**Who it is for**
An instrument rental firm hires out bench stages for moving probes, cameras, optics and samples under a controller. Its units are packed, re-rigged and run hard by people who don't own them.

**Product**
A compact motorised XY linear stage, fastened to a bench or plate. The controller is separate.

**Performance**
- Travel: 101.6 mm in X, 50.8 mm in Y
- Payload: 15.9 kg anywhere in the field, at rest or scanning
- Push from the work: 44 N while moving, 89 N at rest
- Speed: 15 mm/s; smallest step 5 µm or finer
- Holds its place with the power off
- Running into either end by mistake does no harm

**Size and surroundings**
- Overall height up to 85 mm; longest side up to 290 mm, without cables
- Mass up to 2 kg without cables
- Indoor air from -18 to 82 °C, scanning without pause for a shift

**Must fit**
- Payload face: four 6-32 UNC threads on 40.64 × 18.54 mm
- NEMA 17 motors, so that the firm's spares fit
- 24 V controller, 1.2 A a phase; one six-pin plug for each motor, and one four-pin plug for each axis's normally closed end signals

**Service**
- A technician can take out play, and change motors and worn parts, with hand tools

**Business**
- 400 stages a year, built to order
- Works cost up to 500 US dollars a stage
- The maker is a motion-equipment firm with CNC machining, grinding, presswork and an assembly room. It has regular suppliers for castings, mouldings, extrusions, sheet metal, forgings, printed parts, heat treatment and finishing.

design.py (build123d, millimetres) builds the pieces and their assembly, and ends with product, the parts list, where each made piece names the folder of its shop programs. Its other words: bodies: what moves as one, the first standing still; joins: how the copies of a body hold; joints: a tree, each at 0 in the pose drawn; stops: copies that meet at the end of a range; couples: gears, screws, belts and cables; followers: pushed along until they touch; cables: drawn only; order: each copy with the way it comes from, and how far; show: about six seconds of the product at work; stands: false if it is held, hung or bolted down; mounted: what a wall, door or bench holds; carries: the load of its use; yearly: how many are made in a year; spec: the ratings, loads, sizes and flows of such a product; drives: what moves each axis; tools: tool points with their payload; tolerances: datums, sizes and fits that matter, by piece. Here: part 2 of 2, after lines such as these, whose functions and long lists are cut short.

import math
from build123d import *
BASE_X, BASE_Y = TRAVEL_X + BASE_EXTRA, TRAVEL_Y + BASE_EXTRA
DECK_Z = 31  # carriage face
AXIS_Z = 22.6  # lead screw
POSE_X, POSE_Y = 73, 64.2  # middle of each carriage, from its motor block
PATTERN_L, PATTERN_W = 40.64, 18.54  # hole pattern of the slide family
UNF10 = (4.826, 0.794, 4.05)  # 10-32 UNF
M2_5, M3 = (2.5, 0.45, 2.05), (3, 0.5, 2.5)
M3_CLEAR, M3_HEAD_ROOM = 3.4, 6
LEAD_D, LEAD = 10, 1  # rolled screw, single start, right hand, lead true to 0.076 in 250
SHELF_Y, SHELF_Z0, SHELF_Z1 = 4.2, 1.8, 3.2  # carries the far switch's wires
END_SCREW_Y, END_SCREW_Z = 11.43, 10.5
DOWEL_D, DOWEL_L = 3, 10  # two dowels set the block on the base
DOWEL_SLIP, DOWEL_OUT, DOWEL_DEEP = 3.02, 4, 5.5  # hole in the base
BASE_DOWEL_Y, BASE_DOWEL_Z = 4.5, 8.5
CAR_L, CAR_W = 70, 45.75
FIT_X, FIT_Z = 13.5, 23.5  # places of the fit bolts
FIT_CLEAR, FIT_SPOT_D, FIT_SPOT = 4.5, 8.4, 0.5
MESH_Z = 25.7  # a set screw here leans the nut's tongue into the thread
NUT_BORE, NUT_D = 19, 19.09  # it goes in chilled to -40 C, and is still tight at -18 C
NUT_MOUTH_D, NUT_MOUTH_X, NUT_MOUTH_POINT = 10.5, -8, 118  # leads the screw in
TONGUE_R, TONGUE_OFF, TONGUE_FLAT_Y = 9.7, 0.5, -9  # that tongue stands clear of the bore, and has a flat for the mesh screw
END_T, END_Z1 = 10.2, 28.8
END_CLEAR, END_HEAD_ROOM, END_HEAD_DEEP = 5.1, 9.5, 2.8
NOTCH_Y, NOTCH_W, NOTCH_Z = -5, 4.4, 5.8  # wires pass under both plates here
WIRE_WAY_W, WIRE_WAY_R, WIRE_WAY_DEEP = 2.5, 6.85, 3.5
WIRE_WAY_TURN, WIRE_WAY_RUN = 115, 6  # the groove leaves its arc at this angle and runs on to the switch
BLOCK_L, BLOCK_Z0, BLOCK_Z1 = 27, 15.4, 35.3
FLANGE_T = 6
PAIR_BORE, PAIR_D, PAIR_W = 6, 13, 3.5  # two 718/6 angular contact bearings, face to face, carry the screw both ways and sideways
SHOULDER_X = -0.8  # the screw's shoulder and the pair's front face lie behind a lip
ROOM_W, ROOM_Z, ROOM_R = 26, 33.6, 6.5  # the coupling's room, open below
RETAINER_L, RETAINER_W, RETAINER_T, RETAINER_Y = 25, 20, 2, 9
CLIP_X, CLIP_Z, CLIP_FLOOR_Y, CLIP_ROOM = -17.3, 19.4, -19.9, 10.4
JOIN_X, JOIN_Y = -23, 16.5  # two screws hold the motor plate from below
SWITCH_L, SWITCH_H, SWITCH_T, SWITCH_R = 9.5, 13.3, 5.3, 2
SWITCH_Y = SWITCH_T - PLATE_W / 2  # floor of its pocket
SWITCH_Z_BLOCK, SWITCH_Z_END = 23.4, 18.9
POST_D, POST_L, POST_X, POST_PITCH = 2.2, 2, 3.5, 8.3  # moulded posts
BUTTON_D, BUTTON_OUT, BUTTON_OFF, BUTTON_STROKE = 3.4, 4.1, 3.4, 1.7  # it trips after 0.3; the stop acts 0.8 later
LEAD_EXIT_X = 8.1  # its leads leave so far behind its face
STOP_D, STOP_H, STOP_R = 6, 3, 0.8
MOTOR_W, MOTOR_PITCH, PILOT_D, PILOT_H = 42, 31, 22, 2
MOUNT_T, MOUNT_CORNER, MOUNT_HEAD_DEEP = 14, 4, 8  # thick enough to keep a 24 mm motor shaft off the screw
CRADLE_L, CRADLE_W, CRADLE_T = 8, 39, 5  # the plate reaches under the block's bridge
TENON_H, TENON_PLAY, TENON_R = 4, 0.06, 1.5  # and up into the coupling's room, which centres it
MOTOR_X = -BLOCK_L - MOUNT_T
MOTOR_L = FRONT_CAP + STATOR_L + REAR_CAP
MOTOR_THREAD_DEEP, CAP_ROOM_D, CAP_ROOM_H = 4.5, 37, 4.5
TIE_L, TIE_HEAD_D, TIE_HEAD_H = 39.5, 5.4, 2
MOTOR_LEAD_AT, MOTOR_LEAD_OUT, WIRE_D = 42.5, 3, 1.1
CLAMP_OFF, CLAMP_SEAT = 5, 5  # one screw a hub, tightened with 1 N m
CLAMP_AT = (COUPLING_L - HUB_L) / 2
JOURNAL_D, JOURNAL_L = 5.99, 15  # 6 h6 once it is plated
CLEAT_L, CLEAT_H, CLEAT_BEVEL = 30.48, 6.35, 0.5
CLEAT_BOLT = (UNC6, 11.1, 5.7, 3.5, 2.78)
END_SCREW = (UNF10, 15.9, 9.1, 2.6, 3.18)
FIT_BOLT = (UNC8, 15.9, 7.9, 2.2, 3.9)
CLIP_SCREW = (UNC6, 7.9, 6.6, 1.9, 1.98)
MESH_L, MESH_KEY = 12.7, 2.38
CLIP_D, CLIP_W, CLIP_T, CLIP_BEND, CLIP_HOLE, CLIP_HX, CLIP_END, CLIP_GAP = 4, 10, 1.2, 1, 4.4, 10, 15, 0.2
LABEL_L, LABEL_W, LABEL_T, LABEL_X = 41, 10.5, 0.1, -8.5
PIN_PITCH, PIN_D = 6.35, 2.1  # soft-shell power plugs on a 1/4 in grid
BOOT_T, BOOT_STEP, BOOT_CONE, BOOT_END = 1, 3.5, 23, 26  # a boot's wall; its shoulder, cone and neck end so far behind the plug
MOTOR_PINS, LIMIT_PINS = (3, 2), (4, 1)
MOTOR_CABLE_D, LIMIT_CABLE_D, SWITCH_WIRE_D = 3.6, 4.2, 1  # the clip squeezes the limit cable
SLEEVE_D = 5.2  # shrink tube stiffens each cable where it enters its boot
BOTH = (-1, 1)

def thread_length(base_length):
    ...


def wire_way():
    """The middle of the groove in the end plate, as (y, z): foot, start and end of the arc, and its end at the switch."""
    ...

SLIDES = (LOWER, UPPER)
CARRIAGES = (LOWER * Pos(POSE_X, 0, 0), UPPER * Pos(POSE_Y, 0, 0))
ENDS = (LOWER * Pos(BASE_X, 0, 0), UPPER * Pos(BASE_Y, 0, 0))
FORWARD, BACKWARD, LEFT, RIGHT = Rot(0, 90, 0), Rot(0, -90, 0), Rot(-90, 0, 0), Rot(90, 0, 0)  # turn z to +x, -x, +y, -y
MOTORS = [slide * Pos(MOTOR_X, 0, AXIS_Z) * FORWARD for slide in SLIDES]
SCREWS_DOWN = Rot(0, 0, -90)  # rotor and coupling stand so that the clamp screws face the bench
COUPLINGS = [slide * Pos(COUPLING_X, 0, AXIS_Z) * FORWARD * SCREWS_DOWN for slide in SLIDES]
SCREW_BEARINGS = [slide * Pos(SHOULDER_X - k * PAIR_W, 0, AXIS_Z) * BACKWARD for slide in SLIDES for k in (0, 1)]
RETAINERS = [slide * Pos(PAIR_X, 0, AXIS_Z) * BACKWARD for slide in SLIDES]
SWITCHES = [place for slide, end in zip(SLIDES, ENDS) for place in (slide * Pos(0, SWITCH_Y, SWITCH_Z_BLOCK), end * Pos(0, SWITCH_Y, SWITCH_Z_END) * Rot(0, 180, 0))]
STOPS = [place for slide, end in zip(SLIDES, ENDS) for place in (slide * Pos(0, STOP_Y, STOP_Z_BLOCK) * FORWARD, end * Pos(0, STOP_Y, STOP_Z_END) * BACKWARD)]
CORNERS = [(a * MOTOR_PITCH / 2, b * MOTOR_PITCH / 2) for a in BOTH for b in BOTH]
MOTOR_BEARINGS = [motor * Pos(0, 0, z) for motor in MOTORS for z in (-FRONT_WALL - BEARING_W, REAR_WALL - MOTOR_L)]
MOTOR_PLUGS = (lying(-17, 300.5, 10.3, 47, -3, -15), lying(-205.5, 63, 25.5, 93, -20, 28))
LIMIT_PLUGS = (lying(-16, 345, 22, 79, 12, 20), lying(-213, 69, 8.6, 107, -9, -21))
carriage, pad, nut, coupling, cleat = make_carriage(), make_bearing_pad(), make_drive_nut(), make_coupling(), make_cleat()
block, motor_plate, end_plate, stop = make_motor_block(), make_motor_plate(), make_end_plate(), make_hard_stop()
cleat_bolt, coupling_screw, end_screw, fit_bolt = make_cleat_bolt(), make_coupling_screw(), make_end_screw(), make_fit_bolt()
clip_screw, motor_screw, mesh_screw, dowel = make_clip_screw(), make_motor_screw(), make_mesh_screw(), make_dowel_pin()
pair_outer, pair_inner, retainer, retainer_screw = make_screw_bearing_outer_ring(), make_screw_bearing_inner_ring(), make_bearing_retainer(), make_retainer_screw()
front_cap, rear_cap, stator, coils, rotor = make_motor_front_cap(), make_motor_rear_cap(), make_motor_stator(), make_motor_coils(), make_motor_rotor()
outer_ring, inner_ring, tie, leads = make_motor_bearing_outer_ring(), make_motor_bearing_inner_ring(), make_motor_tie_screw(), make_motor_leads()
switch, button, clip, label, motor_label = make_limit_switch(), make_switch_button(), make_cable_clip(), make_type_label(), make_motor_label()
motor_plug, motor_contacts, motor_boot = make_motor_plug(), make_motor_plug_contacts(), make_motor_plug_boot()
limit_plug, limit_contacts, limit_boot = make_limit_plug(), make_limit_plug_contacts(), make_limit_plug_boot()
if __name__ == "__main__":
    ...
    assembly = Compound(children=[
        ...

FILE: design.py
        *[place * Pos(0, TONGUE_FLAT_Y - MESH_L, MESH_Z) * RIGHT * mesh_screw for place in CARRIAGES],  # Mesh screw
        *[place * Pos(s * FIT_X, CAR_W / 2 - FIT_SPOT, FIT_Z) * LEFT * fit_bolt for place in CARRIAGES for s in BOTH],  # Fit bolt
        *[Pos(0, s * PATTERN_L / 2, DECK_Z) * Rot(0, 0, 90 - 90 * s) * cleat for s in BOTH],  # Cleat
        *[Pos(t * PATTERN_W / 2, s * PATTERN_L / 2, DECK_Z + CLEAT_H) * cleat_bolt for s in BOTH for t in BOTH],  # Cleat bolt
        *[slide * block for slide in SLIDES],  # Motor block
        *[slide * Pos(MOTOR_X, 0, 0) * motor_plate for slide in SLIDES],  # Motor plate
        *[end * end_plate for end in ENDS],  # End plate
        *[place * Pos(0, s * END_SCREW_Y, END_SCREW_Z) * way * end_screw for slide, end in zip(SLIDES, ENDS)
          for place, way in ((slide * Pos(END_HEAD_DEEP - FLANGE_T, 0, 0), BACKWARD), (end * Pos(END_T - END_HEAD_DEEP, 0, 0), FORWARD)) for s in BOTH],  # End screw
        *[slide * Pos(DOWEL_OUT - DOWEL_L, s * BASE_DOWEL_Y, BASE_DOWEL_Z) * FORWARD * dowel for slide in SLIDES for s in BOTH],  # Dowel pin
        *[motor * Pos(a, b, MOUNT_T - MOUNT_HEAD_DEEP) * motor_screw for motor in MOTORS for a, b in CORNERS],  # Motor screw
        *[slide * Pos(JOIN_X, s * JOIN_Y, BLOCK_Z0 - CRADLE_T) * Rot(180, 0, 0) * motor_screw for slide in SLIDES for s in BOTH],  # Motor screw
        *[place * pair_outer for place in SCREW_BEARINGS],  # Screw bearing outer ring
        *[place * pair_inner for place in SCREW_BEARINGS],  # Screw bearing inner ring
        *[place * retainer for place in RETAINERS],  # Bearing retainer
        *[place * Pos(0, s * RETAINER_Y, RETAINER_T) * retainer_screw for place in RETAINERS for s in BOTH],  # Retainer screw
        *[place * coupling for place in COUPLINGS],  # Coupling
        *[place * Pos(CLAMP_OFF, CLAMP_SEAT, s * CLAMP_AT) * LEFT * coupling_screw for place in COUPLINGS for s in BOTH],  # Coupling screw
        *[motor * front_cap for motor in MOTORS],  # Motor front cap
        *[motor * stator for motor in MOTORS],  # Motor stator
        *[motor * coils for motor in MOTORS],  # Motor coils
        *[motor * rear_cap for motor in MOTORS],  # Motor rear cap
        *[motor * motor_label for motor in MOTORS],  # Motor label
        *[motor * SCREWS_DOWN * rotor for motor in MOTORS],  # Motor rotor
        *[place * outer_ring for place in MOTOR_BEARINGS],  # Motor bearing outer ring
        *[place * inner_ring for place in MOTOR_BEARINGS],  # Motor bearing inner ring
        *[motor * Pos(a, b, TIE_HEAD_H - MOTOR_L) * tie for motor in MOTORS for a, b in CORNERS],  # Motor tie screw
        *[motor * leads for motor in MOTORS],  # Motor leads
        *[place * switch for place in SWITCHES],  # Limit switch
        *[place * button for place in SWITCHES],  # Switch button
        *[place * stop for place in STOPS],  # Hard stop
        *[slide * Pos(CLIP_X, CLIP_FLOOR_Y, CLIP_Z - CLIP_HX) * RIGHT * Rot(0, 0, 90) * clip for slide in SLIDES],  # Cable clip
        *[slide * Pos(CLIP_X, CLIP_FLOOR_Y - 2 * CLIP_T - CLIP_GAP, CLIP_Z) * RIGHT * clip_screw for slide in SLIDES],  # Clip screw
        *[slide * Pos(LABEL_X, 0, BLOCK_Z1) * label for slide in SLIDES],  # Type label
        *[place * motor_plug for place in MOTOR_PLUGS],  # Motor plug
        *[place * motor_contacts for place in MOTOR_PLUGS],  # Motor plug contacts
        *[place * motor_boot for place in MOTOR_PLUGS],  # Motor plug boot
        *[place * limit_plug for place in LIMIT_PLUGS],  # Limit plug
        *[place * limit_contacts for place in LIMIT_PLUGS],  # Limit plug contacts
        *[place * limit_boot for place in LIMIT_PLUGS],  # Limit plug boot
    ])


# ---------------------------------------------------------------- the product
def at(place, x=0, y=0, z=0):
    """A point of a placed frame, in the product's frame."""
    return [round(v, 3) for v in (place * Pos(x, y, z)).position]


def toward(place, x=0, y=0, z=0):
    return [round(a - b, 3) for a, b in zip(at(place, x, y, z), at(place))]


def copies(name, each, n, part=None):
    """The copies of a piece on slide n (0 lower, 1 upper), which has so many; part: only these of them."""
    return [f"{name}-{n * each + k + 1}" for k in (range(each) if part is None else part)]


def thread(size, male, start, end):
    return {"male": male, "d": size[0], "pitch": size[1], "from": list(start), "to": list(end)}


def bought_screw(name, sizes, grams, finish="blackened steel", material="alloy steel"):
    return {"bought": name, "material": material, "finish": finish, "grams": grams, "threads": [thread(sizes[0], True, (0, 0, 0), (0, 0, -sizes[1]))]}


def unit(name, material, finish, grams, **more):
    return {"bought": name, "material": material, "finish": finish, "grams": grams, **more}


MOTOR = "NEMA 17 stepper motor, 42 x 47, D shaft 5 x 20, six leads, 1.2 A, 0.32 N m, class H (180 C), with leads and grease to suit"
PAIR = "angular contact ball bearing 718/6, 6 x 13 x 3.5, 25 degrees, greased, matched face to face for 44 N of preload"
SWITCH = "sealed snap-action limit switch with posts and leads, normally closed, 1 A 24 V, overtravel 1.4"
MOTOR_PLUG = "nylon plug, 6 pins in two rows at 6.35, 9 A, with crimp contacts and shrink boot"
LIMIT_PLUG = "nylon plug, 4 pins in one row at 6.35, 9 A, with crimp contacts and shrink boot"
ALUMINIUM, BLACK, BRIGHT = "aluminium 6061-T6", "black anodised", "aluminium"
LEAD_THREAD = (LEAD_D, LEAD)

pieces = {
    "Lower base": {"folder": "lower_base", "material": ALUMINIUM, "finish": BLACK},
    "Upper base": {"folder": "upper_base", "material": ALUMINIUM, "finish": BLACK},
    "Lower lead screw": {"folder": "lower_lead_screw", "material": "steel C45", "finish": "nickel",
                         "threads": [thread(LEAD_THREAD, True, (0, 0, 0), (0, 0, thread_length(BASE_X)))]},
    "Upper lead screw": {"folder": "upper_lead_screw", "material": "steel C45", "finish": "nickel",
                         "threads": [thread(LEAD_THREAD, True, (0, 0, 0), (0, 0, thread_length(BASE_Y)))]},
    "Carriage": {"folder": "carriage", "material": ALUMINIUM, "finish": BRIGHT},
    "Bearing pad": {"folder": "bearing_pad", "material": "PTFE", "finish": "#30251e plastic"},
    "Drive nut": {"folder": "drive_nut", "material": "acetal (POM)", "finish": "#5b4330 plastic",  # the PTFE-filled grade
                  "threads": [thread(LEAD_THREAD, False, (NUT_MOUTH_X, 0, AXIS_Z), (NUT_D / 2, 0, AXIS_Z))]},
    "Coupling": {"folder": "coupling", "material": "alloy steel 42CrMo4", "finish": "blackened steel"},  # from quenched and tempered bar
    "Bearing retainer": {"folder": "bearing_retainer", "material": "stainless steel 304", "finish": "stainless steel"},
    "Cleat": {"folder": "cleat", "material": ALUMINIUM, "finish": BRIGHT},
    "Motor block": {"folder": "motor_block", "material": ALUMINIUM, "finish": BLACK},
    "Motor plate": {"folder": "motor_plate", "material": ALUMINIUM, "finish": BLACK},
    "End plate": {"folder": "end_plate", "material": ALUMINIUM, "finish": BLACK},
    "Hard stop": {"folder": "hard_stop", "material": "acetal (POM)", "finish": "white plastic"},
    "Cleat bolt": bought_screw("socket head cap screw 6-32 x 7/16 in, grade 8, with thread lock", CLEAT_BOLT, 1.2, "zinc steel"),
    "End screw": bought_screw("button head socket screw 10-32 x 5/8 in, with thread lock patch", END_SCREW, 2.7),
    "Fit bolt": bought_screw("button head six-lobe screw 8-32 x 5/8 in, T20, with thread lock patch", FIT_BOLT, 1.9),
    "Clip screw": bought_screw("button head socket screw 6-32 x 5/16 in, stainless, with thread lock patch", CLIP_SCREW, 0.8, "stainless steel", "stainless steel 304"),
    "Mesh screw": bought_screw("socket set screw 10-32 x 1/2 in, flat point, hex 3/32 in, with thread lock patch", (UNF10, MESH_L), 1.4),
    "Motor screw": {"bought": "ISO4762 M3x10"},  # four hold each motor and two its plate; all are set with thread lock
    "Coupling screw": {"bought": "ISO4762 M2.5x10"},  # with thread lock
    "Retainer screw": {"bought": "ISO10642 M2.5x6"},  # with thread lock, tightened in turn to 0.25 N m
    "Dowel pin": {"bought": "ISO2338 3x10"},
    "Screw bearing outer ring": unit(PAIR, "bearing steel 100Cr6", "ground steel", 1.3),
    "Screw bearing inner ring": unit(PAIR, "bearing steel 100Cr6", "ground steel", 0.6),
    "Motor front cap": unit(MOTOR, "die-cast aluminium", "aluminium", 30, threads=[thread(M3, False, (a, b, 0), (a, b, -MOTOR_THREAD_DEEP)) for a, b in CORNERS]),
    "Motor stator": unit(MOTOR, "laminated steel", "black paint", 150),
    "Motor coils": unit(MOTOR, "copper", "copper", 32),
    "Motor rear cap": unit(MOTOR, "die-cast aluminium", "aluminium", 32),
    "Motor label": unit(MOTOR, "PET", "white plastic", 0.1),
    "Motor rotor": unit(MOTOR, "steel", "ground steel", 88),
    "Motor bearing outer ring": unit(MOTOR, "bearing steel 100Cr6", "ground steel", 3.6),
    "Motor bearing inner ring": unit(MOTOR, "bearing steel 100Cr6", "ground steel", 1.3),
    "Motor tie screw": unit(MOTOR, "steel", "zinc steel", 2),
    "Motor leads": unit(MOTOR, "copper wire in PTFE", "red plastic", 0.2),
    "Limit switch": unit(SWITCH, "pbt", "#2b2d30 plastic", 1),
    "Switch button": unit(SWITCH, "pbt", "#4f74c8 plastic", 0.06),
    "Cable clip": unit("nylon P-clip 4 mm, 10 wide, M4, black", "pa6", "black plastic", 0.55, flexible=True),
    "Type label": unit("self-adhesive polyester label 41 x 10.5", "PET", "white plastic", 0.06),
    "Motor plug": unit(MOTOR_PLUG, "pa6", "#e6e4d6 plastic", 4),
    "Motor plug contacts": unit(MOTOR_PLUG, "brass", "tin", 2.4),
    "Motor plug boot": unit(MOTOR_PLUG, "polyolefin", "black plastic", 2),
    "Limit plug": unit(LIMIT_PLUG, "pa6", "#e6e4d6 plastic", 3),
    "Limit plug contacts": unit(LIMIT_PLUG, "brass", "tin", 1.6),
    "Limit plug boot": unit(LIMIT_PLUG, "polyolefin", "black plastic", 2),
}

PAYLOAD_KG, TURNS_A_SECOND = 15.9, 15
STATIC_THRUST = 89  # what the work may push on a carriage at rest; 44 N while it moves
DRIVE_RATED, DRIVE_PEAK = 130, 155  # N at the nut: the motor's 0.18 N m at speed, less 0.025 of drag, gives 158 at a friction of 0.15
# X needs 65 N to slide the full payload at Y's far stop (725 N on its pads, friction 0.09), and 109 N with the work's 44.
AXES = ("X lower", "Y upper")
BASES, SCREWS = ("Lower base-1", "Upper base-1"), ("Lower lead screw-1", "Upper lead screw-1")
STANDS_ON, RIDERS = ("frame", "lower carriage"), ("lower carriage", "upper carriage")
MOTOR_FIXED = {"Motor front cap": 1, "Motor stator": 1, "Motor coils": 1, "Motor rear cap": 1, "Motor label": 1, "Motor bearing outer ring": 2,
               "Motor tie screw": 4, "Motor leads": 1}
MOTOR_TURNING = {"Motor rotor": 1, "Motor bearing inner ring": 2}
SLIDE_FIXED = {"Motor block": 1, "Motor plate": 1, "End plate": 1, "End screw": 4, "Dowel pin": 2, "Motor screw": 4, "Screw bearing outer ring": 2,
               "Bearing retainer": 1, "Retainer screw": 2, "Limit switch": 2, "Hard stop": 2, "Cable clip": 1, "Clip screw": 1, "Type label": 1, **MOTOR_FIXED}
SLIDE_TURNING = {"Coupling": 1, "Coupling screw": 2, "Screw bearing inner ring": 2, **MOTOR_TURNING}
SLIDE_RIDING = {"Carriage": 1, "Bearing pad": 4, "Drive nut": 1, "Mesh screw": 1, "Fit bolt": 2}
CLEATS, CLEAT_BOLTS = copies("Cleat", 2, 0), copies("Cleat bolt", 4, 0)
PLUG_PARTS = [[f"{kind} plug{part}-{n + 1}" for part in ("", " contacts", " boot")] for n in (0, 1) for kind in ("Motor", "Limit")]


def all_of(counts, n):
    return [name for piece, each in counts.items() for name in copies(piece, each, n)]


def put(names, side, travel):
    return {"put": names if isinstance(names, list) else [names], "from": side, "travel": travel}


def plate_screws(n):
    """They are numbered after the eight that hold the motors."""
    return copies("Motor screw", 2, n + 4)


# Pads, fit bolts and mesh screws are drawn at rest, with 0.03 of play: the bolts draw it out when the slide is set
bodies = {
    "frame": [BASES[0], *all_of(SLIDE_FIXED, 0), *plate_screws(0)],
    "lower carriage": [*all_of(SLIDE_RIDING, 0), *CLEATS, *CLEAT_BOLTS, BASES[1], *all_of(SLIDE_FIXED, 1), *plate_screws(1), *PLUG_PARTS[2], *PLUG_PARTS[3]],
    "upper carriage": all_of(SLIDE_RIDING, 1),
}
joints, couples, stops, followers, joins, drives, order = [], [], [], [], [], [], []
for n, (axis, slide, length, pose) in enumerate(zip(AXES, SLIDES, (BASE_X, BASE_Y), (POSE_X, POSE_Y))):
    one = {piece: f"{piece}-{n + 1}" for piece in pieces}
    ahead, back, left, right, up, down = toward(slide, 1), toward(slide, -1), toward(slide, y=1), toward(slide, y=-1), [0, 0, 1], [0, 0, -1]
    reach = [round(v, 2) for v in (STOP_H + CAR_L / 2 - pose, length - STOP_H - CAR_L / 2 - pose)]
    switches, buttons, pegs = copies("Limit switch", 2, n), copies("Switch button", 2, n), copies("Hard stop", 2, n)
    pads, (rear_clamp, front_clamp) = copies("Bearing pad", 4, n), copies("Coupling screw", 2, n)
    bearings = [[f"Screw bearing {part} ring-{2 * n + k}" for part in ("outer", "inner")] for k in (1, 2)]

    bodies[f"{axis} screw"] = [SCREWS[n], *all_of(SLIDE_TURNING, n)]
    joints.append({"name": axis, "type": "slide", "on": STANDS_ON[n], "moves": RIDERS[n], "at": at(slide, pose, 0, AXIS_Z), "axis": ahead, "range": reach})
    joints.append({"name": f"{axis} screw", "type": "hinge", "on": STANDS_ON[n], "moves": f"{axis} screw", "at": at(slide, SHOULDER_X - PAIR_W, 0, AXIS_Z), "axis": ahead})
    couples.append({"follows": f"{axis} screw", "drive": axis, "ratio": -360 / LEAD, "between": [SCREWS[n], one["Drive nut"]]})
    drives.append({"joint": axis, "by": [one["Motor stator"], one["Motor rotor"]], "rated": DRIVE_RATED, "peak": DRIVE_PEAK, "speed": TURNS_A_SECOND * LEAD})
    for k, end in enumerate(("near", "far")):
        name, place = f"{axis} {end} limit", SWITCHES[2 * n + k]
        bodies[name] = [buttons[k]]
        joints.append({"name": name, "type": "slide", "on": STANDS_ON[n], "moves": name, "at": at(place, 0, -SWITCH_T / 2, -BUTTON_OFF), "axis": toward(place, -1), "range": [0, BUTTON_STROKE]})
        followers.append({"joint": name, "between": [buttons[k], one["Carriage"]], "toward": -1})
        stops.append({"joint": axis, "at": reach[k], "between": [one["Carriage"], pegs[k]]})
        holder = one[("Motor block", "End plate")[k]]
        joins += [[switches[k], holder, "glue"], [pegs[k], holder, "press"]]
    joins += [[pin, one["Motor block"], "press"] for pin in copies("Dowel pin", 2, n)]
    joins += [[one["Drive nut"], one["Carriage"], "press"], *([pad, one["Carriage"], "press"] for pad in pads)]
    joins += [[one["Coupling"], SCREWS[n], "clamp"], [one["Coupling"], one["Motor rotor"], "clamp"], [one["Type label"], one["Motor block"], "glue"]]

    order += [
        {"group": f"{axis} block", "steps": [
            {"put": [one["Motor block"]]},
            put(copies("Dowel pin", 2, n), ahead, 10), put(pegs[0], ahead, 8), put([switches[0], buttons[0]], right, 10), put(one["Type label"], up, 5),
            put(bearings[0], back, 30), put(bearings[1], back, 30),
            put(one["Bearing retainer"], back, 25), put(copies("Retainer screw", 2, n), back, 30)]},  # clamping the outer rings sets the pair's preload
        {"group": f"{axis} motor", "steps": [
            {"put": [one["Motor plate"]]}, put(all_of({**MOTOR_FIXED, **MOTOR_TURNING}, n), back, 25), put(copies("Motor screw", 4, n), ahead, 25)]},
        {"group": f"{axis} end", "steps": [{"put": [one["End plate"]]}, put(pegs[1], back, 8), put([switches[1], buttons[1]], right, 10)]},
        {"group": f"{axis} carriage", "steps": [
            {"put": [one["Carriage"]]},
            put(pads[:2], toward(slide, 0, 1, -1), 15), put(pads[2:], toward(slide, 0, -1, -1), 15),  # each goes in along its pegs
            put(one["Drive nut"], up, 20), put(copies("Fit bolt", 2, n), left, 20)]},
        {"group": f"{axis} drive", "steps": [
            {"put": [BASES[n]]},
            put(f"@{axis} block", back, 20), put(copies("End screw", 4, n, (0, 1)), back, 45),
            put(SCREWS[n], ahead, 2 * JOURNAL_L), put(one["Coupling"], back, 30),
            put(front_clamp, down, 30),  # tightened while screw and coupling, both ends still free, are pressed on the inner rings
            put(f"@{axis} motor", back, 30), put(plate_screws(n), down, 25), put(rear_clamp, down, 30),
            put(one["Cable clip"], right, 12), put(one["Clip screw"], right, 12)]},
    ]
    cleated = [put(f"@{axis} drive", up, 20), put(CLEATS[0], right, 12), put(CLEATS[1], left, 12), put(CLEAT_BOLTS, up, 25)]
    order += [
        *(cleated if n else [{"put": [f"@{axis} drive"]}]),
        put(f"@{axis} carriage", ahead, length - pose + CAR_L),  # the screw winds it on
        put(one["Mesh screw"], right, 16),
        put(f"@{axis} end", ahead, 15), put(copies("End screw", 4, n, (2, 3)), ahead, 20),
    ]
order += [put(PLUG_PARTS[k], [0, 0, 1], 40) for k in (0, 1, 3, 2)]

# Supply: the controller, in a box of its own, runs on 24 V; its stop button cuts both drivers.
#   X and Y motors: one chopper driver each, 1.2 A a phase, by the six-pin plug and the motor's sleeved lead (6 x 0.25 mm2):
#     1 B centre tap, 2 B2, 3 A centre tap, 4 A2, 5 A1, 6 B1.
#     The screws lock themselves, so the controller cuts a motor's current at rest. Its 9.5 W warm the windings by 75 K:
#     it may run without pause in air of 82 C; a class B spare only up to 50 C, and a quarter of the time at 82 C.
#   Limit switches, normally closed: two 5 V, 10 mA inputs an axis, by the four-pin plug and the limit cable (4 x 0.25 mm2):
#     1 and 2 the switch in the motor block, 3 and 4 the switch in the end plate. The near switch is also the home switch.
#     The switches' own leads are spliced to the cores inside the end of the jacket
#   There is no brake, encoder, fan or board.
MOTOR_CABLE_WAYS = (
    [(-33, 168, 20), (-39, 180, 19), (-46, 184, 15), (-54, 185, 8), (-62, 189, 3), (-65, 198, 4), (-62, 206, 10), (-60, 213, 16), (-62, 222, 15),
     (-60, 241, 8), (-51, 262, 7), (-43, 273, 8)],
    [(-155, -28, 40), (-163, -29, 33), (-169, -23, 23), (-172, -13, 15), (-179, -8, 19), (-179, -1, 26), (-174, 7, 27), (-176, 11, 19), (-185, 9, 18),
     (-191, 11, 25), (-188, 19, 28), (-190, 21, 21), (-195, 21, 17), (-201, 28, 15)],
)
LIMIT_CABLE_WAYS = (
    [(-24, 126, 9), (-24, 163, 8), (-27, 184, 7), (-28, 209, 9), (-29, 235, 14), (-29, 262, 22), (-25, 296, 30), (-23, 308, 30)],
    [(-102, -24, 40), (-127, -24, 33), (-147, -22, 23), (-164, -19, 11), (-177, -11, 5), (-189, 0, 3), (-198, 19, 3), (-202, 32, 3)],
)
MOTOR_CORES, LIMIT_CORES = ("white", "blue", "yellow", "green", "black", "red"), ("white", "red", "green", "black")
CABLE_Y, CABLE_Z = CLIP_FLOOR_Y - CLIP_T - CLIP_D / 2, CLIP_Z - CLIP_HX
JACKET_END_X = CLIP_X + CLIP_W / 2


def lead(d, finish, through):
    return {"d": d, "finish": finish, "through": through}


def way(body, place, *points):
    """Points of a cable in a placed frame: (x, y, z), or (x, y, z, direction)."""
    return [[body, at(place, *p[:3]), *(toward(place, *aim) for aim in p[3:])] for p in points]


cables = []
for n, (slide, length, body) in enumerate(zip(SLIDES, (BASE_X, BASE_Y), STANDS_ON)):
    into_boot = ((-BOOT_END, 0, 0, (1, 0, 0)), (-BOOT_CONE, 0, 0, (1, 0, 0)))
    for place, pins, colours in ((MOTOR_PLUGS[n], MOTOR_PINS, MOTOR_CORES), (LIMIT_PLUGS[n], LIMIT_PINS, LIMIT_CORES)):
        for colour, pin in zip(colours, GridLocations(PIN_PITCH, PIN_PITCH, *pins).local_locations):  # under the boot each core runs to its contact
            y, z, _ = pin.position
            cables.append(lead(WIRE_D, f"{colour} plastic", way(
                body, place, (-BOOT_CONE, y / 7, z / 6, (1, 0, 0)), (-BOOT_STEP, 0.85 * y, 0.85 * z), (0, y, z, (1, 0, 0)))))
    for place, points in ((MOTOR_PLUGS[n], MOTOR_CABLE_WAYS[n]), (LIMIT_PLUGS[n], LIMIT_CABLE_WAYS[n])):
        cables.append(lead(SLEEVE_D, "black rubber", [*way(body, Pos(), *points[-2:]), *way(body, place, *into_boot)]))
    cables.append(lead(MOTOR_CABLE_D, "black rubber", [
        *way(body, MOTORS[n], (0, -MOTOR_W / 2 - MOTOR_LEAD_OUT, -MOTOR_LEAD_AT, ((0, -1, -0.8), (1, -0.7, -0.4))[n])),
        *way(body, Pos(), *MOTOR_CABLE_WAYS[n]), *way(body, MOTOR_PLUGS[n], *into_boot)]))
    cables.append(lead(LIMIT_CABLE_D, "black rubber", [
        *way(body, slide, (JACKET_END_X, CABLE_Y, CABLE_Z, (-1, 0, 0)), (JACKET_END_X - CLIP_W, CABLE_Y, CABLE_Z, (-1, 0, 0))),
        *way(body, Pos(), *LIMIT_CABLE_WAYS[n]), *way(body, LIMIT_PLUGS[n], *into_boot)]))
    for s in BOTH:
        off = s * 0.55 * SWITCH_WIRE_D
        cables.append(lead(SWITCH_WIRE_D, "black plastic", way(  # to the near switch
            body, slide, (JACKET_END_X, CABLE_Y + off, CABLE_Z + 0.6, (1, 0, 0)), (-LEAD_EXIT_X + off, -19.5, 12),
            (-LEAD_EXIT_X + off, SWITCH_Y + 1.2, BLOCK_Z0 + 1, (0, 0, 1)), (-LEAD_EXIT_X + off, SWITCH_Y + 1.2, SWITCH_Z_BLOCK, (0, 0, 1)),
            (-LEAD_EXIT_X + off, SWITCH_Y, SWITCH_Z_BLOCK + POST_PITCH / 2))))
        run_y, run_z, groove_x = NOTCH_Y + off - 0.5, SHELF_Z1 + 0.8, length + END_T - WIRE_WAY_DEEP / 2
        arc = [(groove_x, (WIRE_WAY_R + off) * math.cos(a) - END_SCREW_Y, END_SCREW_Z + (WIRE_WAY_R + off) * math.sin(a))
               for a in (math.radians(WIRE_WAY_TURN * k / 3) for k in range(4))]
        cables.append(lead(SWITCH_WIRE_D, "black plastic", way(  # along the base to the far switch
            body, slide, (JACKET_END_X, CABLE_Y + off, CABLE_Z - 0.6, (1, 0, 0)), (-8.3 - off, -19.3, 7.5, (0, 1, -0.4)), (-11.5 - off, -14, 5.3), (-13.5 - off, -9.5, run_z, (0, 1, 0)),
            (-9, run_y, run_z, (1, 0, 0)), (0, run_y, run_z, (1, 0, 0)), (length / 2, run_y, run_z, (1, 0, 0)), (groove_x - 4, run_y, run_z, (1, 0, 0)),
            (groove_x, wire_way()[0][0] + off, run_z + 4, (0, 0, 1)), *arc, (groove_x, SWITCH_Y, wire_way()[3][1] + 1.3 + off))))


def motor_register(x, width):
    """The faces by which block and motor plate line the motor up with the screw: two flanks and two seats."""
    return [{"at": [x, s * y, z], "place": 0.02} for s in BOTH for y, z in ((width / 2, BLOCK_Z0 + TENON_H - 1), (JOIN_Y + M3_CLEAR / 2 + 0.5, BLOCK_Z0))]


tolerances = {
    "Motor block": {"features": motor_register(JOIN_X, ROOM_W)},
    "Motor plate": {"features": motor_register(JOIN_X - MOTOR_X, ROOM_W - TENON_PLAY)},
    "Carriage": {"features": [{"at": [0, NUT_BORE / 2, AXIS_Z], "size": "H6"}]},
    "Drive nut": {"features": [{"at": [0, NUT_D / 2, AXIS_Z], "size": [-0.015, 0]}]},
    **{name: {"features": [{"at": [JOURNAL_D / 2, 0, -PAIR_W], "size": "h6"}]} for name in ("Lower lead screw", "Upper lead screw")},
}

product = {
    "name": "Compact XY linear stage",
    "yearly": 400,
    "pieces": pieces,
    "bodies": bodies,
    "joins": joins,
    "joints": joints,
    "stops": stops,
    "couples": couples,
    "followers": followers,
    "drives": drives,
    "tools": [{"on": "Carriage-2", "at": at(CARRIAGES[1], 0, 0, DECK_Z), "payload_kg": PAYLOAD_KG}],
    "carries": [{"on": ["Carriage-2"], "newtons": round(9.81 * PAYLOAD_KG)}],
    "cables": cables,
    "order": order,
    "tolerances": tolerances,
    "stands": False,  # loose, it would tip onto the upper motor: it is cleated to the bench by the lower base's grooves, with two more cleats and four bolts from its box
    "mounted": ["Lower base-1"],
    "show": [
        {"move": {"X lower": -22, "Y upper": -22}, "seconds": 1.5, "steady": True},
        {"move": {"X lower": 28, "Y upper": 28}, "seconds": 3.4, "steady": True},
        {"move": {"X lower": 55, "Y upper": 2}, "seconds": 1.8, "steady": True},
    ],
    "spec": {
        "grams": 1840,
        "size": [None, None, 74.7],
        "volts": 24,
        "celsius": [-18, 82],
        "mates": [["Carriage-2", "6-32"], ["Motor plate-1", "NEMA 17"]],
        "loads": [{"on": "Carriage-2", "newtons": STATIC_THRUST, "way": aim} for aim in ([1, 0, 0], [-1, 0, 0], [0, 1, 0])],
    },
}
